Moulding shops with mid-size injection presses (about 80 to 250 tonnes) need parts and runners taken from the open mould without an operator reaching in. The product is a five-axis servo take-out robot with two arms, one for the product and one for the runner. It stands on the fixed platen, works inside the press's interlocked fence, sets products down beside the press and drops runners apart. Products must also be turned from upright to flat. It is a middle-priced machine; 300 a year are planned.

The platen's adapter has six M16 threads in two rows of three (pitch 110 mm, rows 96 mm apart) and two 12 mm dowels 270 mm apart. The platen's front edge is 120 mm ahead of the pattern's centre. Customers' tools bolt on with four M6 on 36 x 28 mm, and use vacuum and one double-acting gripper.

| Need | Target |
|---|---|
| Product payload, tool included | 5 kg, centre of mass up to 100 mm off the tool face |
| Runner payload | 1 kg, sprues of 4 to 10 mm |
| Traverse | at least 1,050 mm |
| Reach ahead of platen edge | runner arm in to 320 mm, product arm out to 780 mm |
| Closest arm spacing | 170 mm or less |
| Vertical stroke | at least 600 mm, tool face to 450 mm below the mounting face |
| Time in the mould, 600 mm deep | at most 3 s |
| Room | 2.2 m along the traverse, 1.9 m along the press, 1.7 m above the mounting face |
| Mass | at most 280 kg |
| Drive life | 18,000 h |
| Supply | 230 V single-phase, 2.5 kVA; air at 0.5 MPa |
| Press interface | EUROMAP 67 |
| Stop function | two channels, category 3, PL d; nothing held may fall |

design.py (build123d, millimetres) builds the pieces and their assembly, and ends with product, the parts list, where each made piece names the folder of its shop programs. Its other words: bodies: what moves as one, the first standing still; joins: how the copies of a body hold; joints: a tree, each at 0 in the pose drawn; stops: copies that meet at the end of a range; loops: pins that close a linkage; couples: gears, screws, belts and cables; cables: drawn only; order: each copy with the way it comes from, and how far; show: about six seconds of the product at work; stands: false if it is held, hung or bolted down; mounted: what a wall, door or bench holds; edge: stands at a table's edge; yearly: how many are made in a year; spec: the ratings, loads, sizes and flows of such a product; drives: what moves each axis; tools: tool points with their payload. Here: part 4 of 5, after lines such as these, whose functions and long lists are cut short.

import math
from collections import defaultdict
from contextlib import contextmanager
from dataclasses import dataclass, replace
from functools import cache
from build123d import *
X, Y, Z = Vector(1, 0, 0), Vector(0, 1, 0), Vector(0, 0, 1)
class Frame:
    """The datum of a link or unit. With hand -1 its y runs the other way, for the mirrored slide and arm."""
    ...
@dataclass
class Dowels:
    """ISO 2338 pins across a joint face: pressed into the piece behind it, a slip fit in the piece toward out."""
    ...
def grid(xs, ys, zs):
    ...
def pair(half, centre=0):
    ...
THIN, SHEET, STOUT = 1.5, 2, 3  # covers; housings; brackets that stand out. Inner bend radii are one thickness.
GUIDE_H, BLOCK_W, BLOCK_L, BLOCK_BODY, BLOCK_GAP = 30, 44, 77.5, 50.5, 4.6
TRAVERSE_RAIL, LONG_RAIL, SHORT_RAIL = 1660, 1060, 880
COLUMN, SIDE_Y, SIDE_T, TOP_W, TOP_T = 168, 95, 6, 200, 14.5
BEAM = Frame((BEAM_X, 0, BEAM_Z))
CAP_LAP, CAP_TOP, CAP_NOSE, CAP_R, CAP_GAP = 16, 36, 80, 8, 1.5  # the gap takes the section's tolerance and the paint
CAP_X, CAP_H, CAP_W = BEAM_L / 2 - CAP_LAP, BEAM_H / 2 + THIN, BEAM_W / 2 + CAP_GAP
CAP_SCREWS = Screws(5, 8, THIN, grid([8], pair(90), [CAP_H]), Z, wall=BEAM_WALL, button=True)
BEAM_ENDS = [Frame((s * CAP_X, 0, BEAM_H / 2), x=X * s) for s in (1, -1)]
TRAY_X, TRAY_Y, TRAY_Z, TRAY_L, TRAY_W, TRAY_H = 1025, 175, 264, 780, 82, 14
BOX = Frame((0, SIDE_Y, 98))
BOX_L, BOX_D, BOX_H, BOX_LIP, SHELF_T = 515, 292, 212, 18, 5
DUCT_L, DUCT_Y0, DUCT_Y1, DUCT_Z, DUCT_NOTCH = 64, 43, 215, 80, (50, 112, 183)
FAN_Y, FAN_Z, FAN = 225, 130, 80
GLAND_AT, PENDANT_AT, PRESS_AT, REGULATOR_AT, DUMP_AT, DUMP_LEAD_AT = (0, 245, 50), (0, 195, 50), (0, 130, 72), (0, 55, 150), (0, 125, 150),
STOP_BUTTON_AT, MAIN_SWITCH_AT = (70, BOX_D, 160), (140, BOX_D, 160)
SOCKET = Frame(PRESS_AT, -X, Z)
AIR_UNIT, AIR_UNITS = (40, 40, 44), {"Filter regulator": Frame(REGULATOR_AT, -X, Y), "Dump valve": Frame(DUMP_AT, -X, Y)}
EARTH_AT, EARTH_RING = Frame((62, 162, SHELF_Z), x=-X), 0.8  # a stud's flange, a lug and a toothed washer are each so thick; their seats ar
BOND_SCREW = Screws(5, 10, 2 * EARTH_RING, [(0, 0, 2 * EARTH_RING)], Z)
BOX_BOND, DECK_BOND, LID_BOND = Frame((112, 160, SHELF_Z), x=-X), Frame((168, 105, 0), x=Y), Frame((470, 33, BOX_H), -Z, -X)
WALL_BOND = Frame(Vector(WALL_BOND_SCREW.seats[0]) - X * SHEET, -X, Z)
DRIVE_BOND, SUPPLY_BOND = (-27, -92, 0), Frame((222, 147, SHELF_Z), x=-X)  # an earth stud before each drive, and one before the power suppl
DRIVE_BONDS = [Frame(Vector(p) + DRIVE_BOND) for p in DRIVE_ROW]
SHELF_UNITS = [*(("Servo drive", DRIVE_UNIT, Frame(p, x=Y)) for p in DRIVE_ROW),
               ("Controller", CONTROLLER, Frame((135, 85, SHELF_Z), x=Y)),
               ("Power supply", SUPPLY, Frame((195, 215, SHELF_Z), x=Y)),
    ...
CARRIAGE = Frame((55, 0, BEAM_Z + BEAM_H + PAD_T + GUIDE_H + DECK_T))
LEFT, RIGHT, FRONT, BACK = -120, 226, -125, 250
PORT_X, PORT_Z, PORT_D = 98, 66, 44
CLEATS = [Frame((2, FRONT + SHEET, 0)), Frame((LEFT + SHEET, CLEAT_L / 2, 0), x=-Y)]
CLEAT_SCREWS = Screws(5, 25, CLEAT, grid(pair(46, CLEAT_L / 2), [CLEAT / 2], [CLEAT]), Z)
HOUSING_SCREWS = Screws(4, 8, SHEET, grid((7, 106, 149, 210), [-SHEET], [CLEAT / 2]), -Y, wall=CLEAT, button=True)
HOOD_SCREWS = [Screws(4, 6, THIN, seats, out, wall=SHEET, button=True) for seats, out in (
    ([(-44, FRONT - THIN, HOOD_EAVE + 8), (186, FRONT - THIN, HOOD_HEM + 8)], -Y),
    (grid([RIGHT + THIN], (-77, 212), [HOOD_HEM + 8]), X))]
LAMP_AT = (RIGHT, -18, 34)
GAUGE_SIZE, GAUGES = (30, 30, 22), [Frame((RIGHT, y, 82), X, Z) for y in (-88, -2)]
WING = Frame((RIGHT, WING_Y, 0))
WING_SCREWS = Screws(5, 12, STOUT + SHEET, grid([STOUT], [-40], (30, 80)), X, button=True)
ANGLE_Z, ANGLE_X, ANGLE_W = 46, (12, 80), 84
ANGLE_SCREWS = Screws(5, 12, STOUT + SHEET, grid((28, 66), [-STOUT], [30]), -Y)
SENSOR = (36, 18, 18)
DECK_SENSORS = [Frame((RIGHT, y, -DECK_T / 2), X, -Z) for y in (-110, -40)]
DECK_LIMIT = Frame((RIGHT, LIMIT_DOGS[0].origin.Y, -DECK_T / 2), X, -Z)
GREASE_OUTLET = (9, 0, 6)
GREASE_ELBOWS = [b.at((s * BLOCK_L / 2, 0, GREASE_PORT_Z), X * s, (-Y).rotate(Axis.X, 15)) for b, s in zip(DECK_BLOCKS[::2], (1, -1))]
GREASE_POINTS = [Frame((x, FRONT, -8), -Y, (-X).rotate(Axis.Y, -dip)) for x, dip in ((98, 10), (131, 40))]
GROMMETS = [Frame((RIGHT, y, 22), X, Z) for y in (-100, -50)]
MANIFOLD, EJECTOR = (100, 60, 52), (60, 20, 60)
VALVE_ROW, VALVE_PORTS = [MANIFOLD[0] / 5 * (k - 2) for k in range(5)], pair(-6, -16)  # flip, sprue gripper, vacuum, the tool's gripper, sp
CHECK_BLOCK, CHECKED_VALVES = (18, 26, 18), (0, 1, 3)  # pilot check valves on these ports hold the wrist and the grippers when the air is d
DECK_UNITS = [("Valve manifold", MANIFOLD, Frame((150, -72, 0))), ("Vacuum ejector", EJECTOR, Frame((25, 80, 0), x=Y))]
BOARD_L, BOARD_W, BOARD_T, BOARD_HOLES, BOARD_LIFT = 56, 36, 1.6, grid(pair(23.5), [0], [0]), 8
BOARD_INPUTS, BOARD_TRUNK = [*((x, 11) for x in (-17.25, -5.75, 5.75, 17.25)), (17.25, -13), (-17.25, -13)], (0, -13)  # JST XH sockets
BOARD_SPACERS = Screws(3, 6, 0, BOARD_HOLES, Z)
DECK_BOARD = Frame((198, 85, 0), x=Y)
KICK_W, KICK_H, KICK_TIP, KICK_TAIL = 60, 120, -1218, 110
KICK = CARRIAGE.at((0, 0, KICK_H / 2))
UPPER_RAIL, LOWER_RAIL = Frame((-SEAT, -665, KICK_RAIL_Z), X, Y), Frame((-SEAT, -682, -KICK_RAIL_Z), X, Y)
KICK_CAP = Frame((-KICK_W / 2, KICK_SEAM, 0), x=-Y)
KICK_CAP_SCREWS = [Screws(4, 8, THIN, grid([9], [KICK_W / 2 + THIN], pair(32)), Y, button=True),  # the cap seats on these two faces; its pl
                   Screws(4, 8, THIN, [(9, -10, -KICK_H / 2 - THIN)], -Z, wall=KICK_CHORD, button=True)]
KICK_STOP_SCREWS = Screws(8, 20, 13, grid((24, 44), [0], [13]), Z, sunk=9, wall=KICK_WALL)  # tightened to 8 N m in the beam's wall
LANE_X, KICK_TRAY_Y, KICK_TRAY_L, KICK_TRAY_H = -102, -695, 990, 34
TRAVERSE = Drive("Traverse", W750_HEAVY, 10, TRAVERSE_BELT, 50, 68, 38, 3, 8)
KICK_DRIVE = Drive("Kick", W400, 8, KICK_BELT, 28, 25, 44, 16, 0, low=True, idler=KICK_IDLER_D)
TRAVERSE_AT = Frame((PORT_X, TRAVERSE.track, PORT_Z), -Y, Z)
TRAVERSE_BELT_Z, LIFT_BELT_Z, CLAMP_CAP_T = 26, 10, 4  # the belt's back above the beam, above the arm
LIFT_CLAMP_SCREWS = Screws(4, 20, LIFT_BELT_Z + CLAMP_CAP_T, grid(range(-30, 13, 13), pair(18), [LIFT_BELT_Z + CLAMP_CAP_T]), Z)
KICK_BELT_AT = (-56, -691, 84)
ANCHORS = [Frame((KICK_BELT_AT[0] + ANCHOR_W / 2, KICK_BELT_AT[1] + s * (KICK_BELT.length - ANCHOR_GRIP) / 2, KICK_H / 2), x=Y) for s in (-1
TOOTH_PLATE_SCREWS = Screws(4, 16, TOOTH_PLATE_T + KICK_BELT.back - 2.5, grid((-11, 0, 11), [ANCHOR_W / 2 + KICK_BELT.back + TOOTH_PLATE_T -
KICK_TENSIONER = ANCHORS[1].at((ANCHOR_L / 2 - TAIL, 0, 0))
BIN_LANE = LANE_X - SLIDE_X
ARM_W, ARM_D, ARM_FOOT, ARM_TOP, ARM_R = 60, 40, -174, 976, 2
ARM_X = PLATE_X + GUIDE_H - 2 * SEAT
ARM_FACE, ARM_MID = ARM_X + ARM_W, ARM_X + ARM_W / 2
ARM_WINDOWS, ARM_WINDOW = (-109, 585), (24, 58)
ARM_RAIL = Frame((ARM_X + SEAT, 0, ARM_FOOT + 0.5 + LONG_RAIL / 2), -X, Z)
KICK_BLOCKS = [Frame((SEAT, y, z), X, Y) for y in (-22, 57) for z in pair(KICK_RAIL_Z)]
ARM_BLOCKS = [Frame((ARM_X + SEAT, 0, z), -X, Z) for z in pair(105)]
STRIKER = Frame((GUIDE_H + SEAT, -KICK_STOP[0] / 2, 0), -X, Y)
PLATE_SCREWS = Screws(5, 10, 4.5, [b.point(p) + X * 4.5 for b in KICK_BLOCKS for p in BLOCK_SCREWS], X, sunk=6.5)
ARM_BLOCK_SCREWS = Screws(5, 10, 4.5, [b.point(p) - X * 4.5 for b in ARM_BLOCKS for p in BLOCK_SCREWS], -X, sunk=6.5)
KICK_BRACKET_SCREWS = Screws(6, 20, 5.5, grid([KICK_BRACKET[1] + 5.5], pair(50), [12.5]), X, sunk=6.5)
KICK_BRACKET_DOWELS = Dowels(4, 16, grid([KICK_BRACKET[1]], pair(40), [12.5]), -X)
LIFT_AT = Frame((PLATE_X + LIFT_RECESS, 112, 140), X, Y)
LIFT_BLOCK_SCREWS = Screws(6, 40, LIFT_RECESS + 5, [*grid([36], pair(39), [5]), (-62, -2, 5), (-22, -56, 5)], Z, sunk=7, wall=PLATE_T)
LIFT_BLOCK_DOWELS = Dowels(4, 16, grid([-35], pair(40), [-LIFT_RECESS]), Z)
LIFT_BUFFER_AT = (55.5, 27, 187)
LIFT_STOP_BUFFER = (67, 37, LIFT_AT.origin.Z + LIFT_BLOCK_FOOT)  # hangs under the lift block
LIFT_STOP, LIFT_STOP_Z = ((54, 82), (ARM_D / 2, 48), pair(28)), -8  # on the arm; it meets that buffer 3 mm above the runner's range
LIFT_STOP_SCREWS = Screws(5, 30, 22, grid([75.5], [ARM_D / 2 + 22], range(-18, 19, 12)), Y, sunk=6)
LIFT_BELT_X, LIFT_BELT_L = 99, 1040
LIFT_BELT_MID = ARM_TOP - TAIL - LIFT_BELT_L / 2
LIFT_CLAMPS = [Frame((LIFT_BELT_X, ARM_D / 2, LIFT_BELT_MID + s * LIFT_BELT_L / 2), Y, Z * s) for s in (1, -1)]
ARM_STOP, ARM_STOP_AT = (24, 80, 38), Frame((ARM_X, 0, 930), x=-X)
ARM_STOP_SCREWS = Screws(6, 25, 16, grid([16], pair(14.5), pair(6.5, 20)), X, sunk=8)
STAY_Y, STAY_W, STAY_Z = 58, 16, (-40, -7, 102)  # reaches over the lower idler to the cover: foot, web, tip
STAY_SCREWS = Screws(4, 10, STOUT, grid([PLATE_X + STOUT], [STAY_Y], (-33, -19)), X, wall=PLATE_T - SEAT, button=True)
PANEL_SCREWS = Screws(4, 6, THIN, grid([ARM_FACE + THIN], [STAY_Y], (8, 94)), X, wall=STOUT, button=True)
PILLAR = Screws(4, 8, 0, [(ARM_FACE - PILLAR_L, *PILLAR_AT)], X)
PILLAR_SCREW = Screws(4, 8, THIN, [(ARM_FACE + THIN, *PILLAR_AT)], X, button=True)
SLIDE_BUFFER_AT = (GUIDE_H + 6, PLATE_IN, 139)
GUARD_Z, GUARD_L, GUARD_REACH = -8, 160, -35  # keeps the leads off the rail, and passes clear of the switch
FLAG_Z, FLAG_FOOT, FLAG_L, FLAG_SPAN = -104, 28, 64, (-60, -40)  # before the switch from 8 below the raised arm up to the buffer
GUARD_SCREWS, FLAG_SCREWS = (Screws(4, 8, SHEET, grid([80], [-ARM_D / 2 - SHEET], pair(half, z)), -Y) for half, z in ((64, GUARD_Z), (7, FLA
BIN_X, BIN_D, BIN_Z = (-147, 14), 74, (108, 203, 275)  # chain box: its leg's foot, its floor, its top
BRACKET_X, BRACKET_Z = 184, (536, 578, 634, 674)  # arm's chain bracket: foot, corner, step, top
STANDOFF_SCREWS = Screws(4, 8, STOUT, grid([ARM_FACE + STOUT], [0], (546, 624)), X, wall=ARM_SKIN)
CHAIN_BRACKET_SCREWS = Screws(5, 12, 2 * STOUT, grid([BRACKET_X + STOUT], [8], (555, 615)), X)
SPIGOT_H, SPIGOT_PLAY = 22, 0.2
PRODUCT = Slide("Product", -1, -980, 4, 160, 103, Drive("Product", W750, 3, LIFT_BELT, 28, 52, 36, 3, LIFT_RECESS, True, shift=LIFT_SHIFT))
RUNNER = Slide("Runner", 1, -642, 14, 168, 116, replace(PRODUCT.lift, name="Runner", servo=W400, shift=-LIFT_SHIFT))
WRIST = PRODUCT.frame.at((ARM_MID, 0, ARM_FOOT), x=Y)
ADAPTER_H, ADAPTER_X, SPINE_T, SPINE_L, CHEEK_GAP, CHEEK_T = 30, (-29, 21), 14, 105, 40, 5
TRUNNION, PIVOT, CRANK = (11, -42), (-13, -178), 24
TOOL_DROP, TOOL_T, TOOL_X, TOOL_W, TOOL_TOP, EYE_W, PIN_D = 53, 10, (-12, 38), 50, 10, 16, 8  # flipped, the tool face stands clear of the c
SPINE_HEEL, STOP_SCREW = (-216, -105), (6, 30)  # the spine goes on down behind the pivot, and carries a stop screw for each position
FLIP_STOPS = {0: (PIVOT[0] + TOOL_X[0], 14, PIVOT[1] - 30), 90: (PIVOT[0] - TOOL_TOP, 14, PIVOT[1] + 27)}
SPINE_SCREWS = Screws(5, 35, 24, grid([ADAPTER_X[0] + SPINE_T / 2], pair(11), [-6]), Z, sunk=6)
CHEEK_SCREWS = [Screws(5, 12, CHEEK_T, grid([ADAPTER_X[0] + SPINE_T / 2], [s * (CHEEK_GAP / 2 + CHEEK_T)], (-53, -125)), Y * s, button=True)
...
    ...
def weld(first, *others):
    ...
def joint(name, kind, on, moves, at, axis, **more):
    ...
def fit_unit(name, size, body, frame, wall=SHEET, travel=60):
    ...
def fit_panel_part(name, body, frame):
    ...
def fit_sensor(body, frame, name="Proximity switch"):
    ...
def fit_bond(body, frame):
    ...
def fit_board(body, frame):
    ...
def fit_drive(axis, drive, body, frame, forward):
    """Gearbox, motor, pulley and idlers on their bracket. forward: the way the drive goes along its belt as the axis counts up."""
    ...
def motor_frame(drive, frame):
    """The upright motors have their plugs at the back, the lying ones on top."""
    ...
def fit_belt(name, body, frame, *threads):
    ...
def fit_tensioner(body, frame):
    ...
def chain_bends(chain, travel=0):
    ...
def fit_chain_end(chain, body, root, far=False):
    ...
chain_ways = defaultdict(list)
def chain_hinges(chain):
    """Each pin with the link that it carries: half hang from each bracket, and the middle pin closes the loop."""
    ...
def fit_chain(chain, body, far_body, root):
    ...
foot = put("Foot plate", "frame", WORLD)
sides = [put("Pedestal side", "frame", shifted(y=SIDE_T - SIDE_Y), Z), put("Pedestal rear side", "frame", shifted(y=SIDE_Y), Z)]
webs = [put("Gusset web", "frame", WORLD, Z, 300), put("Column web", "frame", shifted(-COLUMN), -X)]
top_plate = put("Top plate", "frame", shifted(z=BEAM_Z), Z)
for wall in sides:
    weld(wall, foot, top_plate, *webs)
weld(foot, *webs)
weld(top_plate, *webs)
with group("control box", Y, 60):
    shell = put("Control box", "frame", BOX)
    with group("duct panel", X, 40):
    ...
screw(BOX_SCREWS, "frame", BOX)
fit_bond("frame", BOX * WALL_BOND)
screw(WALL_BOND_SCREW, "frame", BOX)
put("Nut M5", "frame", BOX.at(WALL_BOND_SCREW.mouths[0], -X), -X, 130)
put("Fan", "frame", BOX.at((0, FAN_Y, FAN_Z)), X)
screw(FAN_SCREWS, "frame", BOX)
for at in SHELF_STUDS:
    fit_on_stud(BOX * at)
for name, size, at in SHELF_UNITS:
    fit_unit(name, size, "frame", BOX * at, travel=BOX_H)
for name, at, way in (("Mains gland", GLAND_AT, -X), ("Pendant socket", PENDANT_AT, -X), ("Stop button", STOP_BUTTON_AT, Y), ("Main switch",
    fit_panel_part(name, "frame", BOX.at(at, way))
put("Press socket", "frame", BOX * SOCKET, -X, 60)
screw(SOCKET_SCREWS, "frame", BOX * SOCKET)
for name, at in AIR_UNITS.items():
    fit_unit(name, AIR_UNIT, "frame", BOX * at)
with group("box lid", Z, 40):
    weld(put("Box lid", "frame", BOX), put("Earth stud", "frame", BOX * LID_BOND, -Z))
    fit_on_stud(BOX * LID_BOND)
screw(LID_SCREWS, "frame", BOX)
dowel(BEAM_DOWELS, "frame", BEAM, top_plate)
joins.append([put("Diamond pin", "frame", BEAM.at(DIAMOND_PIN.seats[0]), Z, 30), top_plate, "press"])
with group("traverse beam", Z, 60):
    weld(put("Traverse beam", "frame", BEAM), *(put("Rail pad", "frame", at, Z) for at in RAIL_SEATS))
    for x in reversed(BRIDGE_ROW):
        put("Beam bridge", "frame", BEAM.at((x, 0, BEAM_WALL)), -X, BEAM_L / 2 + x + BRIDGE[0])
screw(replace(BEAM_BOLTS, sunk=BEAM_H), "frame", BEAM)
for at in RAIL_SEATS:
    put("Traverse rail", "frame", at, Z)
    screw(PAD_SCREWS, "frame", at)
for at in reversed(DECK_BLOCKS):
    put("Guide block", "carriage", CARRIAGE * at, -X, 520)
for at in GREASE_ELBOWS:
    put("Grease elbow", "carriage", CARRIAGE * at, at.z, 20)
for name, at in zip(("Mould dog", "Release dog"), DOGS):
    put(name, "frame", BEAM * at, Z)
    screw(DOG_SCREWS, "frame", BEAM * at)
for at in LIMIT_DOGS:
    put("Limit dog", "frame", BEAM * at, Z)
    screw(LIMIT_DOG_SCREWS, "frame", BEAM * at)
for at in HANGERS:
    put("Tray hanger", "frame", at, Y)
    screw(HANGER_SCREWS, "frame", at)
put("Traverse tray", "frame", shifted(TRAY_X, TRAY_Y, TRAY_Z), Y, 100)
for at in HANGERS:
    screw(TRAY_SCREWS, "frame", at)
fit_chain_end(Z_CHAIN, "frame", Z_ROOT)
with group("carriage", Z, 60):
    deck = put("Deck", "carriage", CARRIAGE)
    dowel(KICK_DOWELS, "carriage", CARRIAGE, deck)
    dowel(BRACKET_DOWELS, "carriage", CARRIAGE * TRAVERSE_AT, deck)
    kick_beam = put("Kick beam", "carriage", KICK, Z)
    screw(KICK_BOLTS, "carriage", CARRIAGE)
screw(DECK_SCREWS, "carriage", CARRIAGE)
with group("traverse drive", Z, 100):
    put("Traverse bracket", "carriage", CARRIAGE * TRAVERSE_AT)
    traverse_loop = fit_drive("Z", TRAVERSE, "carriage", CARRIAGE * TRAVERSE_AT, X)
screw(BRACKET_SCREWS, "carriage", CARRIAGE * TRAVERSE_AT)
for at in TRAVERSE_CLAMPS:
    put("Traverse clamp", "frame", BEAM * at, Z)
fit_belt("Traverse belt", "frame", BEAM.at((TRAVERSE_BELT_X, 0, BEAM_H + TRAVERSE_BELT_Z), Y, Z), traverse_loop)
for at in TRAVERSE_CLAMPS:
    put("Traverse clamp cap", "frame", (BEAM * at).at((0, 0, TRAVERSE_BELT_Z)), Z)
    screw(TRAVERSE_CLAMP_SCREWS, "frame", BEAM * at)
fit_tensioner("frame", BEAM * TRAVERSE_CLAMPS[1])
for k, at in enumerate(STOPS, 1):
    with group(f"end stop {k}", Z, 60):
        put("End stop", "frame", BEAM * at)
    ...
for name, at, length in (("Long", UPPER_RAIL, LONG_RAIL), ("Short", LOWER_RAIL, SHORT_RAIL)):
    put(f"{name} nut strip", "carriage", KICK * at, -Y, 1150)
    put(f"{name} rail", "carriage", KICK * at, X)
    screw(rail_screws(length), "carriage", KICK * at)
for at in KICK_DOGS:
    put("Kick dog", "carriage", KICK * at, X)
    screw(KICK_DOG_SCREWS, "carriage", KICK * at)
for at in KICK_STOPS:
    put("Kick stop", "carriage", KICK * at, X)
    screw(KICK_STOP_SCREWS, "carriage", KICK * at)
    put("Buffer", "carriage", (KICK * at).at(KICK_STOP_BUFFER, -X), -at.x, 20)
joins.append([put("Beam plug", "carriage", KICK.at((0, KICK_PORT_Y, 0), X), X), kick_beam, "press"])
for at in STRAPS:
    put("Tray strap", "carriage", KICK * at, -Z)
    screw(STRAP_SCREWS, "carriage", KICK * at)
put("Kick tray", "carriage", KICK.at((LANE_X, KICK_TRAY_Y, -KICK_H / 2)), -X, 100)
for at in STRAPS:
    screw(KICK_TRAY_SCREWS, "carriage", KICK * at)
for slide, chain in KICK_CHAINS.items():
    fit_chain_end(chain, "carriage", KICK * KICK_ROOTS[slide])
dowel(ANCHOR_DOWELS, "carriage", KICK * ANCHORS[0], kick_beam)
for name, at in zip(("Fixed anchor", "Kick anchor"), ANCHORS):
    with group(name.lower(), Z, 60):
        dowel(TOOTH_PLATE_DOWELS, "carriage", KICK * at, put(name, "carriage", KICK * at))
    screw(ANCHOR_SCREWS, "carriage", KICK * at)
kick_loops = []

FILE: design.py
for slide in (RUNNER, PRODUCT):
    n, here, kick, lift = slide.name, slide.frame, KICK_CHAINS[slide], LIFT_CHAINS[slide]
    body, arm_body, outward = f"{n.lower()} slide", f"{n.lower()} arm", here.y
    joint(kick.name, "slide", "carriage", body, here.point((GUIDE_H / 2, 0, 0)), Y, range=RANGES[kick.name], **({"after": {"X2": RANGES["X2"][1]}} if slide is PRODUCT else {}))
    joint(lift.name, "slide", body, arm_body, here.point((ARM_X, 0, 0)), Z, range=RANGES[lift.name])
    for at in sorted((here * b for b in KICK_BLOCKS), key=lambda f: -f.origin.Y):  # the nipples point away from the other rail
        put("Guide block", body, Frame(at.origin, X, Y if at.origin.Z > KICK.origin.Z else -Y), -Y, 700)
    with group(f"{body} plate", X, 60):
        plate = put(f"{n} slide plate", body, here)
        for at in ARM_BLOCKS:
            put("Guide block", body, (here * at).at(x=X * -slide.hand), X)
        screw(ARM_BLOCK_SCREWS, body, here)
        dowel(KICK_BRACKET_DOWELS, body, here * slide.kick_at, plate)
        dowel(LIFT_BLOCK_DOWELS, body, here * LIFT_AT, plate)
        for at, name in zip(slide.sensors, ("Proximity switch", "Proximity switch", "Overtravel sensor")):
            fit_sensor(body, here * at, name)
        put("Kick stop", body, here * STRIKER, -X)
        screw(KICK_STOP_SCREWS, body, here * STRIKER)
        put("Buffer", body, here.at(SLIDE_BUFFER_AT, -Y), -outward, 20)
    screw(PLATE_SCREWS, body, here)
    with group(f"{kick.name} drive", -X, 120):
        put("Kick bracket", body, here * slide.kick_at)
        kick_loops.append(fit_drive(kick.name, KICK_DRIVE, body, here * slide.kick_at, Y))
        if slide is RUNNER:
            put("Gap vane", body, here, -Y)
            screw(VANE_SCREWS, body, here)
    screw(KICK_BRACKET_SCREWS, body, here * slide.kick_at)
    with group(f"{body} chain box", outward, 40):
        clinch(BOARD_SPACERS, body, here * slide.board_at, put(f"{n} chain box", body, here))
        fit_board(body, here * slide.board_at)
        fit_chain_end(kick, body, KICK * KICK_ROOTS[slide], far=True)
        fit_chain_end(lift, body, here * LIFT_ROOTS[slide], far=True)
    screw(slide.bin_screws, body, here)
    put(f"{n} lift block", body, here * LIFT_AT, X)
    screw(LIFT_BLOCK_SCREWS.seen(LIFT_AT), body, here)
    for at, out in ((LIFT_BUFFER_AT, Z), (LIFT_STOP_BUFFER, -Z)):
        put("Tall lift buffer" if slide is PRODUCT else "Lift buffer", body, here.at(at, out), out, 20)
    lift_loop = fit_drive(lift.name, slide.lift, body, here * LIFT_AT, -Z)
    with group(arm_body, Z, 400):
        put(f"{n} arm", arm_body, here)
        put("Long nut strip", arm_body, here * ARM_RAIL, Z, 1200)
        put("Long rail", arm_body, here * ARM_RAIL, -X)
        screw(rail_screws(LONG_RAIL), arm_body, here * ARM_RAIL)
        put("Arm stop", arm_body, here * ARM_STOP_AT, -X)
        screw(ARM_STOP_SCREWS, arm_body, here * ARM_STOP_AT)
    put("Lift stop", arm_body, Frame(here.point((0, 0, LIFT_STOP_Z)), Z * slide.hand), outward)
    screw(LIFT_STOP_SCREWS.seen(shifted(z=LIFT_STOP_Z)), arm_body, here)
    for name, z, screws in (("Lead guard", GUARD_Z, GUARD_SCREWS), ("Arm flag", FLAG_Z, FLAG_SCREWS)):
        put(name, arm_body, Frame(here.point((0, 0, z)), Z * slide.hand), X, 70)
        screw(screws, arm_body, here)
    for at in LIFT_CLAMPS:
        put("Lift clamp", arm_body, here * at, outward)
    fit_belt(f"{n} belt", arm_body, here.at((LIFT_BELT_X, ARM_D / 2 + LIFT_BELT_Z, LIFT_BELT_MID), X, Y), lift_loop)
    for at in LIFT_CLAMPS:
        put("Lift clamp cap", arm_body, (here * at).at((0, 0, LIFT_BELT_Z)), outward)
        screw(LIFT_CLAMP_SCREWS, arm_body, here * at)
    fit_tensioner(arm_body, here * LIFT_CLAMPS[1])
    put("Chain standoff", arm_body, Frame(here.point((ARM_FACE, 0, STANDOFF_Z)), Z * slide.hand), X)
    screw(replace(STANDOFF_SCREWS, sunk=BRACKET_X - ARM_FACE), arm_body, here)
    put(f"{n} chain bracket", arm_body, here, X)
    bolt(CHAIN_BRACKET_SCREWS, arm_body, here)
    fit_chain_end(lift, arm_body, here * LIFT_ROOTS[slide])
fit_belt("Kick belt", "carriage", KICK.at(KICK_BELT_AT), *kick_loops)
for at in ANCHORS:
    put("Tooth plate", "carriage", KICK * at, -X)
    screw(TOOTH_PLATE_SCREWS, "carriage", KICK * at)
fit_tensioner("carriage", KICK * KICK_TENSIONER)
put("Rail buffer", "carriage", (KICK * LOWER_RAIL).at((RAIL_BUFFER_X, 0, 0)), X)
screw(replace(RAIL_BUFFER_SCREWS, sunk=15), "carriage", KICK * LOWER_RAIL)
with group("kick cap", -Y, 40):
    at = KICK * KICK_CAP
    weld(put("Kick cap", "carriage", at), put("Kick cap side", "carriage", at.at((0, KICK_W / 2, 0)), X),
         put("Kick cap back", "carriage", at.at((0, -KICK_W / 2 - CAP_GAP - THIN, 0)), -X))
for screws in KICK_CAP_SCREWS:
    screw(screws, "carriage", KICK * KICK_CAP)

# Wrist
BARREL, TOOL = (WRIST.at((x, 0, z)) for x, z in (TRUNNION, PIVOT))
with group("wrist", -Z, 40):
    put("Wrist adapter", "product arm", WRIST)
    put("Wrist spine", "product arm", WRIST, -Z)
    screw(replace(SPINE_SCREWS, sunk=SPIGOT_H), "product arm", WRIST)
    for screws, y in zip(CHEEK_SCREWS, (CHEEK_GAP / 2, -PIN_SPAN / 2)):
        put("Wrist cheek", "product arm", WRIST.at((0, y, 0)), WRIST.way(screws.out))
        screw(screws, "product arm", WRIST)
    flip = [copy_of("Flip cylinder", "flip barrel", BARREL), copy_of("Flip rod", "flip rod", BARREL)]
    step(flip, WRIST.x, 50)
    with group("tool bracket", -Z, 70):
        tool_bracket = put("Tool bracket", "tool", TOOL)
        for out in (Y, -Y):
            joins.append([put("Wrist bush", "tool", TOOL.at(out * (CHEEK_GAP / 2 - 0.5), out), TOOL.way(out), 15), tool_bracket, "press"])
    for at in (BARREL, TOOL):
        put("Wrist pin", "product arm", at.at((0, PIN_SPAN / 2, 0), -Y), X, 60)
        put("Clip", "product arm", at.at((0, -PIN_SPAN / 2 - 0.25, 0), -Y), -WRIST.x, 12)
    dowel(Dowels(PIN_D, 36, [(CRANK, 0, -CRANK)], Y), "tool", TOOL, tool_bracket)
    for angle, (x, y, z) in FLIP_STOPS.items():
        tip = put("Stop screw", "product arm", WRIST.at((x - STOP_SCREW[1], y, z), -X), -WRIST.x, 30)
        put("Nut M6", "product arm", WRIST.at((ADAPTER_X[0] - SPINE_T, y, z), -X), -WRIST.x, 20)
        stops.append({"joint": "flip", "at": angle, "between": [tool_bracket, tip]})
    for at in FLIP_PORTS:
        put("Speed controller", "flip barrel", BARREL * at, -X, 20)
    for at in FLIP_REEDS:
        put("Reed switch", "flip barrel", BARREL * at, WRIST.x, 20)
        screw(REED_SCREW, "flip barrel", BARREL * at)
    put("Union bracket", "product arm", WRIST, X)
    screw(UNION_SCREWS, "product arm", WRIST)
    for y in UNION_ROW:
        at = WRIST.at((UNION_X, y, UNION_Z + UNION_T))
        union = put("Bulkhead union", "product arm", at, Z, 25)
        put("Union nut", "product arm", at.at((0, 0, -UNION_T), -Z), -Z, 25)
        joins.append([put("Tool line", "product arm", at.at((0, 0, -18), x=Y), -Z, 20), union, "press"])  # the union's collet grips the tube
screw(PRODUCT.spigot_screws, "product arm", PRODUCT.frame)
joint("flip", "hinge", "product arm", "tool", TOOL.origin, -X, range=[0, 90])
joint("flip barrel", "hinge", "product arm", "flip barrel", BARREL.origin, -X, range=[-1, 5])
joint("flip rod", "slide", "flip barrel", "flip rod", BARREL.point((0, 0, FLIP_SPAN[1])), Z, range=[0, 2 * CRANK])
loops.append({"between": ["flip rod", "tool"], "at": TOOL.point((CRANK, 0, -CRANK)), "axis": X})
AIR = 0.5  # MPa
FLIP_TORQUE = AIR * math.pi * FLIP_BORE ** 2 / 4 * CRANK / 1000  # at both ends of the swing, where the lever is shortest
drives.append({"joint": "flip", "by": flip, "rated": round(FLIP_TORQUE * (1 - (FLIP_ROD / FLIP_BORE) ** 2), 1), "peak": round(FLIP_TORQUE, 1), "speed": 180})

# Sprue gripper
with group("sprue gripper", -Z, 40):
    grip = [copy_of("Grip cylinder", "runner arm", GRIPPER), copy_of("Grip rod", "grip rod", GRIPPER)]
    step(grip)
    put("Gripper base", "runner arm", GRIPPER, Z)
    screw(GRIP_BODY_SCREWS, "runner arm", GRIPPER)
    put("Gripper adapter", "runner arm", GRIPPER, Z)
    screw(BASE_SCREWS, "runner arm", GRIPPER)
    screw(BASE_SIDE_SCREWS, "runner arm", GRIPPER)
    crosshead = put("Crosshead", "grip rod", GRIPPER.at((0, 0, CROSSHEAD_PIN_Z)), -Z, 20)
    for side, name in ((1, "right jaw"), (-1, "left jaw")):
        tilt = SLOT_OPEN - SLOT_SHUT
        at = GRIPPER.at(x=X * side).at((JAW_X, 0, JAW_Z), Z.rotate(Axis.Y, tilt), X.rotate(Axis.Y, tilt))
        put("Jaw", name, at, X * side, 30)
        joint(name, "hinge", "runner arm", name, at.origin, at.y, range=[0, round(-tilt, 1)])
        loops.append({"between": [name, "grip rod"], "type": "slot", "at": GRIPPER.point((side * JAW_X, 0, CROSSHEAD_PIN_Z)), "axis": Y, "along": at.way(Z.rotate(Axis.Y, SLOT_SHUT))})
    dowel(Dowels(JAW_PIN, CROSSHEAD[1], grid(pair(JAW_X), [0], [CROSSHEAD_PIN_Z]), -Y), "grip rod", GRIPPER, crosshead)
    cheeks = []
    for side in (1, -1):
        cheeks.append(put("Gripper cheek", "runner arm", GRIPPER.at(x=X * side), Y * side, 20))
        screw(GRIP_CHEEK_SCREWS, "runner arm", GRIPPER.at(x=X * side))
    for pin in dowel(Dowels(JAW_PIN, 32, grid(pair(JAW_X), [0], [JAW_Z]), -Y), "runner arm", GRIPPER, cheeks[1]):
        joins.append([pin, cheeks[0], "press"])
    for at in GRIP_PORTS:
        put("Speed controller", "runner arm", GRIPPER * at, -X, 20)
    put("Reed switch", "runner arm", GRIPPER * GRIP_REED, X, 20)
    screw(REED_SCREW, "runner arm", GRIPPER * GRIP_REED)
screw(RUNNER.spigot_screws, "runner arm", RUNNER.frame)
joint("grip", "slide", "runner arm", "grip rod", GRIPPER.point((0, 0, GRIP_END)), -Z, range=[0, GRIP_STROKE])
GRIP_FORCE = AIR * math.pi * GRIP_BORE ** 2 / 4
drives.append({"joint": "grip", "by": grip, "rated": round(GRIP_FORCE * (1 - (GRIP_ROD / GRIP_BORE) ** 2)), "peak": round(GRIP_FORCE), "speed": 100})

# Valves, switches and the housing on the carriage
for name, size, at in DECK_UNITS:
    fit_unit(name, size, "carriage", CARRIAGE * at, wall=0, travel=130)
fit_board("carriage", CARRIAGE * DECK_BOARD)
fit_bond("carriage", CARRIAGE * DECK_BOND)
screw(BOND_SCREW, "carriage", CARRIAGE * DECK_BOND)
for at in DECK_SENSORS:
    fit_sensor("carriage", CARRIAGE * at)
fit_sensor("carriage", CARRIAGE * DECK_LIMIT, "Overtravel sensor")
for at in GREASE_POINTS:
    put("Grease point", "carriage", CARRIAGE * at, -Y, 20)
for at in CLEATS:
    put("Cleat", "carriage", CARRIAGE * at, Z, 130)
    screw(CLEAT_SCREWS, "carriage", CARRIAGE * at)
with group("housing", Z, 150):
    housing = put("Housing front", "carriage", CARRIAGE)
    weld(housing, put("Housing back", "carriage", CARRIAGE, Y))
    for screws in (*HOOD_SCREWS, *(foot_screws(GAUGE_SIZE, SHEET).seen(g) for g in GAUGES)):
        clinch(screws, "carriage", CARRIAGE, housing)
for at in CLEATS:
    screw(HOUSING_SCREWS, "carriage", CARRIAGE * at)
fit_panel_part("Alarm lamp", "carriage", CARRIAGE.at(LAMP_AT, X))
for at in GAUGES:
    fit_unit("Pressure switch", GAUGE_SIZE, "carriage", CARRIAGE * at)
joins.append([put("Port plug", "carriage", CARRIAGE.at((PORT_X, FRONT, PORT_Z), -Y), -Y), housing, "press"])
joins.extend([put("Grommet", "carriage", CARRIAGE * at, X, 10), housing, "press"] for at in GROMMETS)
put("Chain wing", "carriage", CARRIAGE * WING, X)
bolt(WING_SCREWS, "carriage", CARRIAGE * WING)
with group("chain angle", Y, 40):
    put("Chain angle", "carriage", CARRIAGE * WING)
    fit_chain_end(Z_CHAIN, "carriage", Z_ROOT, far=True)
bolt(ANGLE_SCREWS, "carriage", CARRIAGE * WING)

# Cable chains: the links snap together; cables and tubes are tied to the combs at both ends
fit_chain(Z_CHAIN, "frame", "carriage", Z_ROOT)
for slide in (RUNNER, PRODUCT):
    fit_chain(KICK_CHAINS[slide], "carriage", f"{slide.name.lower()} slide", KICK * KICK_ROOTS[slide])
    fit_chain(LIFT_CHAINS[slide], f"{slide.name.lower()} arm", f"{slide.name.lower()} slide", slide.frame * LIFT_ROOTS[slide])

# Covers: TIG corner seams, ground flush
for slide in (RUNNER, PRODUCT):
    n, here, body = slide.name, slide.frame, f"{slide.name.lower()} slide"
    with group(f"{body} chain lid", Z, 80):
        clinch(slide.lid_screws, body, here, put(f"{n} chain lid", body, here))
    screw(slide.lid_screws, body, here)
    put("Cover stay", body, here.at((0, STAY_Y, 0)), X, 100)
    screw(STAY_SCREWS, body, here)
    if slide is RUNNER:
        put("Cover pillar", body, here.at(PILLAR.seats[0], X), X, 20)
    with group(f"{body} cover", X, 120):
        weld(put(f"{n} cover", body, here), put(f"{n} cover panel", body, here, X))
    for screws in (PANEL_SCREWS, *slide.cover_screws, *[PILLAR_SCREW] * (slide is RUNNER)):
        screw(screws, body, here)
with group("hood", Z, 130):
    weld(put("Hood", "carriage", CARRIAGE), put("Hood front", "carriage", CARRIAGE, -Y), put("Hood back", "carriage", CARRIAGE, Y))
for screws in HOOD_SCREWS:
    screw(screws, "carriage", CARRIAGE)
for k, end in enumerate(BEAM_ENDS, 1):
    at = BEAM * end
    with group(f"beam cap {k}", at.x, 40):
        weld(put("Beam cap", "frame", at), put("Beam cap side", "frame", at.at((0, CAP_W, 0)), at.y), put("Beam cap side", "frame", at.at((0, -CAP_W - THIN, 0)), -at.y))
    screw(CAP_SCREWS, "frame", at)


# ---------------------------------------------------------------- cables and tubes

POWER, ENCODER, SIGNAL, LEAD = (7, "black rubber"), (6, "#1f8f8f plastic"), (5, "grey plastic"), (3, "black rubber")
MAINS, EARTH, HOSE, TOOL_TUBE, AIR_TUBE = (9, "black rubber"), (3, "green plastic"), (8, "black rubber"), (6, "black rubber"), (4, "black rubber")
GREASE_TUBE = (4, "light grey plastic")
LANE, LAYER = 9, 7.5  # the pitch of cables side by side, and of their layers

LOOM_Z, OVER_MOTOR, KICK_LOOM_X = 186, 150, -35
LOOP_DOWN, LOOP_UP, LOOP_Z = RIGHT + 13, RIGHT - 66, -34
KICK_LOOM = {PRODUCT: (-735, 15), RUNNER: (-675, -6.5)}  # where each slide's loom leaves the kick beam: y, z
PLUG_REACH = 7


def cable(kind, *legs):
    """Each leg is (body, frame, corners); the corners are rounded to a little over three diameters."""
    d, finish = kind
    through = []
    for body, frame, corners in legs:
        spots = [frame.point(c) for c in corners]
        ways = [(b - a).normalized() for a, b in zip(spots, spots[1:])] or [frame.x]
        stations = [(spots[0], ways[0])]
        for p, a, b in zip(spots[1:], ways, ways[1:]):
            reach = (3 * d + 1) * math.tan(math.radians(a.get_angle(b)) / 2)
            stations += [(p - a * reach, a), (p + b * reach, b)]
        for p, way in [*stations, (spots[-1], ways[-1])]:
            if not through or (p - through[-1][1]).length > 1:
                through.append([body, p, way])
    cables.append({"d": d, "finish": finish, "through": through})


def wire(kind, *corners):
    cable(kind, ("frame", BOX, corners))


def jumper(kind, a, b, height):
    wire(kind, a, (a.X, a.Y, height), (b.X, b.Y, height), b)


def terminal(name, along=0, across=0, k=0):
    size, at = [(size, at) for n, size, at in SHELF_UNITS if n == name][k]
    return at.point((along, across, size[2]))


def socket(board, at, slide=RUNNER):
    """A socket on a junction board; the board itself isn't mirrored with the slide."""
    return board.point((at[0], at[1] * slide.hand, BOARD_LIFT + BOARD_T))


def plug(drive, frame, k, slide=RUNNER):
    x, y, z = motor_plugs(drive)[k]
    return motor_frame(drive, frame).point((x, y * slide.hand, z))


def in_chain(chain, across, up):
    return [(body, link, [(LINK / 2, across, up)]) for k, (body, link) in enumerate(chain_ways[chain.name]) if k % 2 == 0 or k == chain.links - 1]


def to_carriage(source, lane, layer):
    """From the control box through the duct and the traverse chain to the loop that hangs under the housing."""
    u, v = LANE * (lane - 2), LAYER * layer
    y, z, notch, end = TRAY_Y - SIDE_Y + u, LOOM_Z + v, (DUCT_NOTCH[2] + 2 + BOX_H) / 2 + v, ANGLE_Z + WIDE_STAND - v
    tray, (x0, y0, z0) = Z_ROOT.origin - BOX.origin, source
    rise = [(45, y0, z0), (110, y, z)] if x0 == 0 else [(x0, y, z)] if y0 == y else [(x0, y0, z), (x0, y, z)]
    return [("frame", BOX, [source, *rise, (BOX_L + 5, y, z), (BOX_L + 50, y, notch), (BOX_L + 75, y, notch), (tray.X - 70, y, tray.Z + v), (tray.X - 30, y, tray.Z + v)]),
            *in_chain(Z_CHAIN, u, v),
            ("carriage", CARRIAGE, [(x, TRAY_Y + u, h) for x, h in ((RIGHT + 60, end), (LOOP_DOWN + v, end), (LOOP_DOWN + v, LOOP_Z - v), (LOOP_UP - v, LOOP_Z - v), (LOOP_UP - v, 0))])]


def in_housing(lane, layer, height, *corners):
    x, y = LOOP_UP - LAYER * layer, TRAY_Y + LANE * (lane - 2)
    return [(x, y, 5), (x, y, height), *corners]


def to_slide(slide, start, drop_y, u, layer, inside=None):
    """From the housing into the kick beam's tail, out through its back wall and along the kick chain."""
    (exit_y, z), root, v = KICK_LOOM[slide], KICK_ROOTS[slide].origin, LAYER * layer + KICK_H / 2
    x, lane = KICK_LOOM_X + (u if inside is None else inside), LANE_X + u
    return [("carriage", CARRIAGE, [*start, (x, drop_y, Vector(start[-1]).Z), (x, drop_y, z + v), (x, exit_y - u, z + v), (lane, exit_y - u, z + v),
                                    (lane, root.Y - 50 * slide.hand, root.Z + v), (lane, root.Y - 20 * slide.hand, root.Z + v)]),
            *in_chain(KICK_CHAINS[slide], -u * slide.hand, LAYER * layer)]


def bin_level(layer):
    return BIN_Z[1] + SHEET + WIDE_STAND - LAYER * layer


def on_slide(slide, u, layer, turn, *corners, rise=0):
    """Out of the kick chain, and across the chain box so far behind the chain's last pin."""
    x, z = BIN_LANE + u, bin_level(layer)
    return f"{slide.name.lower()} slide", slide.frame, [(x, KICK_PIN_Y - 2, z), (x, KICK_PIN_Y - turn, z + rise), *corners]


def lift_entry(slide, w, v, z):
    x = BIN_X[1] - SHEET - NARROW_STAND + v
    return [(x, slide.chain_y + w, z), (x, slide.chain_y + w, BIN_Z[2] - 15)]


def down_arm(slide, w, v, leave, *corners):
    """Along the lift chain, through the standoff and down inside the arm to its lower window."""
    x, y, z = LIFT_ROOT_X - v, slide.chain_y + w, ARM_WINDOWS[1] - w
    links = [(body, link.at(p, x=-X), [(0, 0, 0)]) for body, link, (p,) in reversed(in_chain(LIFT_CHAINS[slide], w * slide.hand, v))]
    return [*links, (f"{slide.name.lower()} arm", slide.frame, [(x, y, LIFT_ROOT_Z - 20), (x, y, z), (x, v, z), (108 + w, v, z), (108 + w, v, leave), *corners])]


def valve_port(valve, side):
    return DECK_UNITS[0][2].point((VALVE_ROW[valve], VALVE_PORTS[side], MANIFOLD[2] + CHECK_BLOCK[2] * (valve in CHECKED_VALVES)))


# Supply rails
#   230 V, one phase, 11 A (2.5 kVA): mains cable 3 x 2.5 mm2, gland, main switch, 16 A breaker; its earth has a stud of its own on the shelf.
#   230 V for the drives, 10 A: breaker, 18 A contactor, then from drive to drive.
#   325 V DC bus, 2 x 2.5 mm2, common to the five drives: drive 3's chopper gives what any axis returns to the resistor (8 A, 3 kW at 390 V).
#   24 V, 6.3 A: power supply; feeds the controller (0.7 A), safety relay, fan, five valves, lamp and thirteen sensors.
#   24 V through the safety relay, 1.5 A: both torque-off channels of each drive, two brakes (0.5 A each), the contactor's coil and the dump valve.
#   Earth: each drive and the power supply by a 2.5 mm2 lead from a stud of its own on the shelf; each motor from its drive, by the fourth core of its POWER cable;
#   the carriage by a wire through the traverse chain; the lid by a lead to the box's wall.
#   Air, 0.5 MPa: filter regulator with shut-off, dump valve, 8 mm hose through the traverse chain, valve manifold.
#   Its check blocks keep the air in the wrist and the grippers after a dump; they are released by hand before service.
# Stop circuit, two channels throughout
#   Into the safety relay: the stop buttons of the box, the pendant and the press in series; the press's guard contacts (EUROMAP 67);
#   in its reset loop, the contactor's mirror contact and the resistor's thermal switch. The pendant hangs outside the fence
#   Out of it: a stop signal to the controller and the press at once; 0.3 s later torque off, brakes on, contactor open and air dumped.
# Loads
#   Z, X1, Y1, X2, Y2 motors (750, 400, 750, 400, 400 W; 14 A peak at most): servo drives 1 to 5, a 4 x 1 mm2 POWER cable each.
#   Y1 and Y2 brakes: brake outputs of drives 3 and 5; two more cores in the POWER cable. Encoders: their drives, an ENCODER cable each.
#   Z home, zone and overtravel, air and vacuum switches: carriage board. X home and limit, arm up, gap between the arms, flip and grip reeds: the slide's board.
#   Each board: an eight-core SIGNAL cable to the controller.
#   Valves (flip, grip, vacuum, two for the tool) and the alarm lamp: controller outputs, one SIGNAL cable to the manifold. Fan: power supply.
cables = []
BOND_LANE, LUG_END, LUG_TURN = 4.7, (15, 0, 3), (27, 0, 3)
SWITCH_TAIL, BUTTON_TAIL = (Vector(p) - Y * 32 for p in (MAIN_SWITCH_AT, STOP_BUTTON_AT))
wire(MAINS, Vector(GLAND_AT) - X * 70, Vector(GLAND_AT) + X * 42, (42, 225, SWITCH_TAIL.Z), SWITCH_TAIL - Y * 35, SWITCH_TAIL)
wire(EARTH, Vector(GLAND_AT) + X * 14, Vector(GLAND_AT) + X * 30, EARTH_AT.point((32, 0, 3)), EARTH_AT.point(LUG_END))
wire(EARTH, *(LID_BOND.point(p) for p in (LUG_END, (50, 0, 3), (50, 0, 80))), WALL_BOND.point((48, 0, 3)), WALL_BOND.point(LUG_END))
for at, end in ((SUPPLY_BOND, terminal("Power supply", -38)), *((at, terminal("Servo drive", -58, k=k)) for k, at in enumerate(DRIVE_BONDS))):
    turn, over = at.point(LUG_TURN), end + Z * 15
    wire(EARTH, at.point(LUG_END), turn, (turn.X, turn.Y, over.Z), over, end)
wire(POWER, SWITCH_TAIL + Z * 6, SWITCH_TAIL + (10, -110, 6), terminal("Circuit breaker", -14) + Z * 75, terminal("Circuit breaker", -14))
jumper(POWER, terminal("Circuit breaker", 14), terminal("Contactor", -20), 152)
jumper(SIGNAL, terminal("Circuit breaker"), terminal("Power supply", -30), 143)
jumper(POWER, terminal("Contactor"), terminal("Servo drive", 53, 4), 176)
jumper(SIGNAL, terminal("Controller", 35, -35), terminal("Servo drive", -52, 4), 164)
for k in range(4):
    jumper(POWER, terminal("Servo drive", 53, -4, k), terminal("Servo drive", 53, 4, k + 1), 170)
    jumper(SIGNAL, terminal("Servo drive", -52, -4, k), terminal("Servo drive", -52, 4, k + 1), 164)
    jumper(POWER, terminal("Servo drive", -10, -4, k), terminal("Servo drive", -10, 4, k + 1), 168)  # DC bus
    jumper(LEAD, terminal("Servo drive", 5, -4, k), terminal("Servo drive", 5, 4, k + 1), 150)  # safe torque off
jumper(SIGNAL, terminal("Braking resistor"), terminal("Servo drive", -40, -9, 2), 158)
jumper(LEAD, terminal("Power supply", -10), terminal("Controller", 38, -20), 138)
wire(LEAD, terminal("Power supply", -20), terminal("Power supply", -20) + Z * 18, (SHEET + 25, FAN_Y - 36, FAN_Z + 26))
wire(POWER, terminal("Controller", 20, 35), terminal("Controller", 20, 35) + Z * 37, SOCKET.point((20, -11.5, -30)), SOCKET.point((20, -11.5, -8)))
wire(SIGNAL, terminal("Controller", 38, 35), terminal("Controller", 38, 35) + Z * 26, Vector(PENDANT_AT) + (36, -4, 0), Vector(PENDANT_AT) + (16, -4, 0))

# Stop circuit
STOP_IN, STOP_OUT = ([terminal("Safety relay", along, across) for along in (-30, -20, -10, 10, 28)] for across in (9, -9))
wire(SIGNAL, STOP_IN[0], STOP_IN[0] + Z * 28, SOCKET.point((20, 11.5, -25)), SOCKET.point((20, 11.5, -8)))
wire(SIGNAL, STOP_IN[2], STOP_IN[2] + Z * 17, (52, STOP_IN[2].Y, STOP_IN[2].Z + 17), Vector(PENDANT_AT) + (52, 4, 0), Vector(PENDANT_AT) + (16, 4, 0))
jumper(SIGNAL, STOP_IN[3], terminal("Contactor", 20), 133)
wire(LEAD, BUTTON_TAIL, BUTTON_TAIL - Y * 16, STOP_IN[4] + Z * 22, STOP_IN[4])
wire(LEAD, STOP_IN[1], STOP_IN[1] + Z * 36, Vector(DUMP_LEAD_AT) + X * 30, DUMP_LEAD_AT)
jumper(LEAD, terminal("Safety relay", -30), terminal("Controller", 38), 133)
THERMAL = terminal("Braking resistor", -50)
wire(LEAD, THERMAL, (THERMAL.X, THERMAL.Y, 126), (225, 100, 126), (STOP_OUT[0].X, 160, 126), (STOP_OUT[0].X, STOP_OUT[0].Y, 126), STOP_OUT[0])
jumper(LEAD, STOP_OUT[2], terminal("Servo drive", 5, 4), 150)
jumper(LEAD, terminal("Power supply", 10), STOP_OUT[3], 138)
jumper(LEAD, STOP_OUT[4], terminal("Servo drive", 35, 4, 2), 152)  # brakes
jumper(LEAD, terminal("Servo drive", 35, -4, 2), terminal("Servo drive", 35, k=4), 152)

# Motors and encoders
for k, kind in enumerate((POWER, ENCODER)):
    runs = [to_carriage(terminal("Servo drive", 45 * k - 25, k=lane), lane, k - 1) for lane in range(5)]
    p = plug(TRAVERSE, TRAVERSE_AT, k)
    height = p.Z + LANE * (1 - k)
    cable(kind, *runs[0], ("carriage", CARRIAGE, in_housing(0, k - 1, height, (p.X, TRAY_Y - 2 * LANE, height), p - Y * PLUG_REACH)))
    for lane, slide in enumerate((PRODUCT, PRODUCT, RUNNER, RUNNER), 1):
        z = bin_level(-1)
        if lane % 2:
            p, u, turn = plug(KICK_DRIVE, slide.kick_at, k, slide), LANE * (k + 0.5), 37.5 - LAYER * k
            x = p.X + LAYER * (k - 0.6)
            tail = [(x, KICK_PIN_Y - turn, z), (x, p.Y, z), (x, p.Y, p.Z - PLUG_REACH)]
        else:
            p, u, turn = plug(slide.lift, LIFT_AT, k, slide), LANE * (k - 1.5), 30 + LAYER * k
            x = min(p.X - PLUG_REACH, BIN_X[0]) - 26
            tail = [(x, KICK_PIN_Y - turn, z), (x, p.Y, p.Z), p - X * PLUG_REACH]
        start = in_housing(lane, k - 1, OVER_MOTOR + LAYER * (1 - k))
        cable(kind, *runs[lane], *to_slide(slide, start, start[0][1], u, -1), on_slide(slide, u, -1, turn, *tail))

# Air: from the works' line into the filter regulator, and on to the dump valve
(AIR_IN, REGULATOR_OUT), (DUMP_IN, _) = ([at.point((x, 0, AIR_UNIT[2] / 2)) for x in pair(AIR_UNIT[0] / 2)] for at in AIR_UNITS.values())
AIR_BEND = AIR_IN - Y * 27
wire(HOSE, AIR_BEND - X * 70, AIR_BEND, AIR_IN)
wire(HOSE, REGULATOR_OUT, DUMP_IN)

# Air, valves and switches on the carriage
SERVICES = [to_carriage(DUMP_AT if lane == 0 else terminal("Controller", LANE * (lane - 2) - 5), lane, 1) for lane in range(5)]
RISER, MANIFOLD_BACK, EJECTOR_TOP = LOOP_UP - LAYER, DECK_UNITS[0][2].origin.Y + MANIFOLD[1] / 2, DECK_UNITS[1][2].point((0, 0, EJECTOR[2]))
trunk = socket(DECK_BOARD, BOARD_TRUNK)
for lane, (kind, height, tail) in enumerate(((HOSE, 60, [(RISER, 120, 60), (176, 70, 60), (176, 15, 60), (176, -25, 14), (176, MANIFOLD_BACK, 14)]),
                                             (SIGNAL, 72, [(RISER, 120, 72), (166, 70, 72), (166, -52, 72), (166, -52, MANIFOLD[2])]),
                                             (SIGNAL, 81, [(RISER, 130, 81), trunk + Z * 50, trunk]))):
    cable(kind, *SERVICES[lane], ("carriage", CARRIAGE, in_housing(lane, 1, height, *tail)))
leads = [[s.point((-6, 0, 12)), g.point((0, 0, 14)), g.point((0, 0, -15)), g.point((0, 0, -15)) + Z * 34] for s, g in zip(DECK_SENSORS, GROMMETS)]
leads += [[g.point((2.5, 0, 0)), g.point((2.5, 0, -18))] for g in GAUGES]
leads += [[DECK_LIMIT.point(p) for p in ((0, 9, 9), (0, 28, 9), (0, 28, -15), (-55, 28, -15))]]
for lead, at in zip(leads, BOARD_INPUTS):
    p = socket(DECK_BOARD, at)
    cable(LEAD, ("carriage", CARRIAGE, [*lead, (p.X, p.Y, lead[-1].Z), p]))
cable(LEAD, ("carriage", CARRIAGE, [Vector(LAMP_AT) - X * 18, Vector(LAMP_AT) - X * 36, (RIGHT - 36, MANIFOLD_BACK, LAMP_AT[2])]))
AIR_TAP = DECK_UNITS[0][2].point((40, 17, MANIFOLD[2]))
for gauge, start in zip(GAUGES, ([AIR_TAP, AIR_TAP + Z * 28], [EJECTOR_TOP, EJECTOR_TOP + Z * 64, GAUGES[1].point((42, 0, -50))])):
    cable(AIR_TUBE, ("carriage", CARRIAGE, [*start, gauge.point((-2, 0, -34)), gauge.point((-2, 0, 0))]))
cable(EARTH, ("frame", BOX, [BOX_BOND.point(LUG_END), BOX_BOND.point(LUG_TURN), BOX_BOND.point(LUG_TURN) + Z * 15]),
      *to_carriage(BOX_BOND.point(LUG_TURN) + Z * 20, BOND_LANE, 0),
      ("carriage", CARRIAGE, in_housing(BOND_LANE, 0, 30, (RIGHT - 40, TRAY_Y + 10, 30), DECK_BOND.point(LUG_TURN), DECK_BOND.point(LUG_END))))
cable(TOOL_TUBE, ("carriage", CARRIAGE, [valve_port(2, 0), valve_port(2, 0) + Z * 80, EJECTOR_TOP + (0, -12, 72), EJECTOR_TOP - Y * 12]))
for elbow, point in zip(GREASE_ELBOWS, GREASE_POINTS):
    reach, _, height = GREASE_OUTLET
    cable(GREASE_TUBE, ("carriage", CARRIAGE, [elbow.point(GREASE_OUTLET), elbow.point((52, 0, height)), point.point((reach + 4, 0, height)), point.point(GREASE_OUTLET)]))

# Four lines to the product's tool: vacuum, a gripper's two, and one spare
for k, port in enumerate((EJECTOR_TOP + Y * 12, valve_port(3, 0), valve_port(3, 1), valve_port(4, 0))):
    u, w, turn, z, union = LANE * (k - 1.5), 8 * (k - 1.5), 47.5 - 6.5 * k, bin_level(0), ARM_MID + UNION_ROW[k]
    cable(TOOL_TUBE, *to_slide(PRODUCT, [port, (port.X, port.Y, 172 + LAYER * k)], KICK_TAIL + 25, u, 0),
          on_slide(PRODUCT, u, 0, turn, (-55, KICK_PIN_Y - turn, z), *lift_entry(PRODUCT, w, 4, z)),
          *down_arm(PRODUCT, w, 4, -76, (136 + 5 * k, -2, -136 + 4.5 * k), (union, UNION_X, -222), (union, UNION_X, ARM_FOOT + UNION_Z + UNION_T + 18)))

# On each slide: the board's cable, the proximity switches, the cylinder's two tubes and its reed switches
for n, slide in enumerate((PRODUCT, RUNNER)):
    body, start, trunk = f"{slide.name.lower()} slide", in_housing(3 + n, 1, OVER_MOTOR - LAYER), socket(slide.board_at, BOARD_TRUNK, slide) + Z * 3
    inputs = [socket(slide.board_at, at, slide) for at in BOARD_INPUTS]
    cable(SIGNAL, *SERVICES[3 + n], *to_slide(slide, start, start[0][1], -LANE / 2, 1, inside=21), on_slide(slide, -LANE / 2, 1, 34, (trunk.X, KICK_PIN_Y - 34, trunk.Z), trunk))
    for k, (sensor, p) in enumerate(zip(slide.sensors, (*inputs[:2], inputs[5]))):
        (u, _, z), x = sensor.origin, -56 - 4 * k
        down = [(5, -63, 136 - 4 * k), (22 - 4 * k, -63, 78 - 4 * k), (u + 3 - 4 * k, -63, 64 - 4 * k)]
        tail = ([*down, (u, -63, z), sensor.point((0, 0, SENSOR[2]))], [*down, (u - 4, -63, -30), (u - 4, -57, z + SENSOR[1] / 2)],
                [down[0], (12, -63, 108), (12, -57, z + SENSOR[1] / 2)])[k]
        cable(LEAD, (body, slide.frame, [p, p + Z * 38, (x, slide.bin_y - 12, p.Z + 38), (x, slide.kick_y + 30, 190), (x + 14, slide.kick_y - 36, 150), *tail]))
    for k in range(2):
        port, u, turn, w = valve_port(n, k), 21 + 5 * k, 37 - 5 * k, 8 * k - 12
        if slide is PRODUCT:
            mouth = FLIP_PORTS[k].point((14, 0, 12))
            mouth = Vector(ARM_MID + mouth.Y, TRUNNION[0] + mouth.X, ARM_FOOT + TRUNNION[1] + mouth.Z)
            tail = [(137, -6, -132 + 8 * k), (139, -35, -170 + 5 * k), (64, -35, -190 + 5 * k), (mouth.X, -34, mouth.Z), mouth]
        else:
            mouth = GRIP_PORTS[k].point((14, 0, 12)) + (ARM_MID, 0, ARM_FOOT)
            tail = [(140, -4, -120 + 6 * k), (139, -30, -142 + 5 * k), (mouth.X - 4 * k, -30, -180 + 3 * k), (mouth.X, -30, mouth.Z), mouth]
        z = bin_level(-1) + LANE
        cable(AIR_TUBE, *to_slide(slide, [port, (port.X, port.Y, 205 + 10 * n + 5 * k)], TRAY_Y + 13.5 + 12 * n, u, -1),
              on_slide(slide, u, -1, turn, (-55, KICK_PIN_Y - turn, z), *lift_entry(slide, w, -4, z), rise=LANE), *down_arm(slide, w, -4, -76, *tail))
    reeds = [(ARM_MID + r.origin.Y + REED[1] / 2, TRUNNION[0] + FLIP_BODY / 2 + 2.5, ARM_FOOT + TRUNNION[1] + r.origin.Z) for r in FLIP_REEDS]
    tails = [[(136 + 4 * k, 12, -150), (136 + 4 * k, y, -185), (x + 11 + 4 * k, y, -220), (x + 11 + 4 * k, y, z), (x, y, z)] for k, (x, y, z) in enumerate(reeds)]
    reed = GRIP_REED.point((0, -REED[1] / 2, 3)) + (ARM_MID, 0, ARM_FOOT)
    for k, tail in enumerate(tails if slide is PRODUCT else [[(136, 15, -146), (136, 27, -164), (reed.X - 20, 27, -200), (reed.X, 27, reed.Z), reed]]):
        p, w = inputs[2 + k], 4 + 8 * k
        cable(LEAD, (body, slide.frame, [p, p + Z * 16, *lift_entry(slide, w, -4, p.Z + 20)]), *down_arm(slide, w, -4, -76, (136 + 4 * k, -2, -112 + 6 * k), *tail))


# ---------------------------------------------------------------- a take-out cycle

CYCLE = [({"flip": 90, "X1": 90, "X2": 10}, 0.5),  # ready over the open mould
         ({"Y1": -380, "Y2": -380}, 0.8), ({"X1": 10, "X2": 90}, 0.3), ({"grip": GRIP_STROKE}, 0.2),  # down, and take hold
         ({"X1": 90, "X2": 10}, 0.3), ({"Y1": 0, "Y2": 0}, 0.8),  # strip, and up
         ({"Z": 600, "flip": 0}, 1.2),  # out of the press
         ({"Y1": -160, "grip": 0}, 0.5), ({"Y1": 0}, 0.4),  # the runner falls, the product is set on the conveyor
         ({"Z": 0, "X1": 0, "X2": 0}, 1.2)]
CHAINS = [Z_CHAIN, *KICK_CHAINS.values(), *LIFT_CHAINS.values()]


def cycle():
    pose = dict.fromkeys([*RANGES, "flip", "grip"], 0)
    for goal, seconds in CYCLE:
        count = max(1, *(math.ceil(abs(goal[a] - pose[a]) / (3 * LINK)) * (a in RANGES) for a in goal))
        times = [math.acos(1 - 2 * k / count) / math.pi for k in range(count + 1)]
        for k in range(1, count + 1):
            move = {a: round(at + (goal.get(a, at) - at) * k / count, 1) for a, at in pose.items()}
            for chain in CHAINS:
                now, drawn = chain_bends(chain, move[chain.name]), chain_bends(chain)
                move.update({link: round(now[i] - drawn[i], 3) for i, link in chain_hinges(chain) if i not in (1, chain.links - 4)})
            yield {"move": move, "seconds": round(seconds * (times[k] - times[k - 1]), 3), "steady": True}
        pose.update(goal)


if __name__ == "__main__":
    def copies(name, piece):
        return [place * piece for place in places[name]]

    assembly = Compound(children=[
        places["Foot plate"][0] * make_foot_plate(),  # Foot plate-1
        places["Pedestal side"][0] * make_pedestal_side(),  # Pedestal side-1
        places["Pedestal rear side"][0] * make_pedestal_rear_side(),  # Pedestal rear side-1
        places["Gusset web"][0] * make_gusset_web(),  # Gusset web-1
        places["Column web"][0] * make_column_web(),  # Column web-1
        places["Top plate"][0] * make_top_plate(),  # Top plate-1
        places["Control box"][0] * make_control_box(),  # Control box-1
        places["Duct panel"][0] * make_duct_panel(),  # Duct panel-1
        places["Socket panel"][0] * make_socket_panel(),  # Socket panel-1
        places["Cable duct"][0] * make_cable_duct(),  # Cable duct-1
        places["Gear shelf"][0] * make_gear_shelf(),  # Gear shelf-1
        places["Box lid"][0] * make_box_lid(),  # Box lid-1
        places["Traverse beam"][0] * make_traverse_beam(),  # Traverse beam-1
        *copies("Rail pad", make_rail_pad()),  # Rail pad
        *copies("Beam bridge", make_beam_bridge()),  # Beam bridge
        places["Mould dog"][0] * make_mould_dog(),  # Mould dog-1
        places["Release dog"][0] * make_release_dog(),  # Release dog-1
        *copies("Limit dog", make_limit_dog()),  # Limit dog
        *copies("Tray hanger", make_tray_hanger()),  # Tray hanger
        places["Traverse tray"][0] * make_traverse_tray(),  # Traverse tray-1
        places["Deck"][0] * make_deck(),  # Deck-1
        places["Kick beam"][0] * make_kick_beam(),  # Kick beam-1
        places["Traverse bracket"][0] * make_traverse_bracket(),  # Traverse bracket-1
        *copies("Pulley cap", make_pulley_cap()),  # Pulley cap
        *copies("Idler", make_idler()),  # Idler
        *copies("Idler sleeve", make_idler_sleeve()),  # Idler sleeve
        *copies("Idler shaft", make_idler_shaft()),  # Idler shaft
        *copies("Idler spacer", make_idler_spacer()),  # Idler spacer
        *copies("Traverse clamp", make_traverse_clamp()),  # Traverse clamp
        *copies("Traverse clamp cap", make_traverse_clamp_cap()),  # Traverse clamp cap
        *copies("Tension block", make_tension_block()),  # Tension block
        *copies("End stop", make_end_stop()),  # End stop
        *copies("Stop backing", make_stop_backing()),  # Stop backing
        *copies("Long nut strip", make_long_nut_strip()),  # Long nut strip
        places["Short nut strip"][0] * make_short_nut_strip(),  # Short nut strip-1
        *copies("Kick dog", make_kick_dog()),  # Kick dog
        *copies("Kick stop", make_kick_stop()),  # Kick stop
        *copies("Tray strap", make_tray_strap()),  # Tray strap
        places["Kick tray"][0] * make_kick_tray(),  # Kick tray-1
        places["Runner slide plate"][0] * make_runner_slide_plate(),  # Runner slide plate-1
        *copies("Lift stop", make_lift_stop()),  # Lift stop
        *copies("Kick bracket", make_kick_bracket()),  # Kick bracket
        *copies("Kick idler", make_kick_idler()),  # Kick idler
        places["Gap vane"][0] * make_gap_vane(),  # Gap vane-1
        places["Runner chain box"][0] * make_runner_chain_box(),  # Runner chain box-1
        *copies("Junction board", make_junction_board()),  # Junction board
        places["Runner lift block"][0] * make_runner_lift_block(),  # Runner lift block-1
        places["Runner arm"][0] * make_runner_arm(),  # Runner arm-1
        *copies("Arm stop", make_arm_stop()),  # Arm stop
        *copies("Lead guard", make_lead_guard()),  # Lead guard
        *copies("Arm flag", make_arm_flag()),  # Arm flag
        *copies("Lift clamp", make_lift_clamp()),  # Lift clamp
        *copies("Lift clamp cap", make_lift_clamp_cap()),  # Lift clamp cap
        *copies("Chain standoff", make_chain_standoff()),  # Chain standoff
        places["Runner chain bracket"][0] * make_runner_chain_bracket(),  # Runner chain bracket-1
        places["Product slide plate"][0] * make_product_slide_plate(),  # Product slide plate-1
        places["Product chain box"][0] * make_product_chain_box(),  # Product chain box-1
        places["Product lift block"][0] * make_product_lift_block(),  # Product lift block-1
        places["Product arm"][0] * make_product_arm(),  # Product arm-1
        places["Product chain bracket"][0] * make_product_chain_bracket(),  # Product chain bracket-1

        places["Fixed anchor"][0] * make_fixed_anchor(),  # Fixed anchor-1
        places["Kick anchor"][0] * make_kick_anchor(),  # Kick anchor-1
        *copies("Tooth plate", make_tooth_plate()),  # Tooth plate
        places["Kick cap"][0] * make_kick_cap(),  # Kick cap-1
        places["Kick cap side"][0] * make_kick_cap_side(),  # Kick cap side-1
        places["Kick cap back"][0] * make_kick_cap_back(),  # Kick cap back-1
        places["Wrist adapter"][0] * make_wrist_adapter(),  # Wrist adapter-1
        places["Wrist spine"][0] * make_wrist_spine(),  # Wrist spine-1
        *copies("Wrist cheek", make_wrist_cheek()),  # Wrist cheek
        places["Tool bracket"][0] * make_tool_bracket(),  # Tool bracket-1
        *copies("Wrist pin", make_wrist_pin()),  # Wrist pin
        places["Union bracket"][0] * make_union_bracket(),  # Union bracket-1
        places["Gripper base"][0] * make_gripper_base(),  # Gripper base-1
        places["Gripper adapter"][0] * make_gripper_adapter(),  # Gripper adapter-1
        places["Crosshead"][0] * make_crosshead(),  # Crosshead-1
        *copies("Jaw", make_jaw()),  # Jaw
        *copies("Gripper cheek", make_gripper_cheek()),  # Gripper cheek
        *copies("Cleat", make_cleat()),  # Cleat
        places["Housing front"][0] * make_housing_front(),  # Housing front-1
        places["Housing back"][0] * make_housing_back(),  # Housing back-1
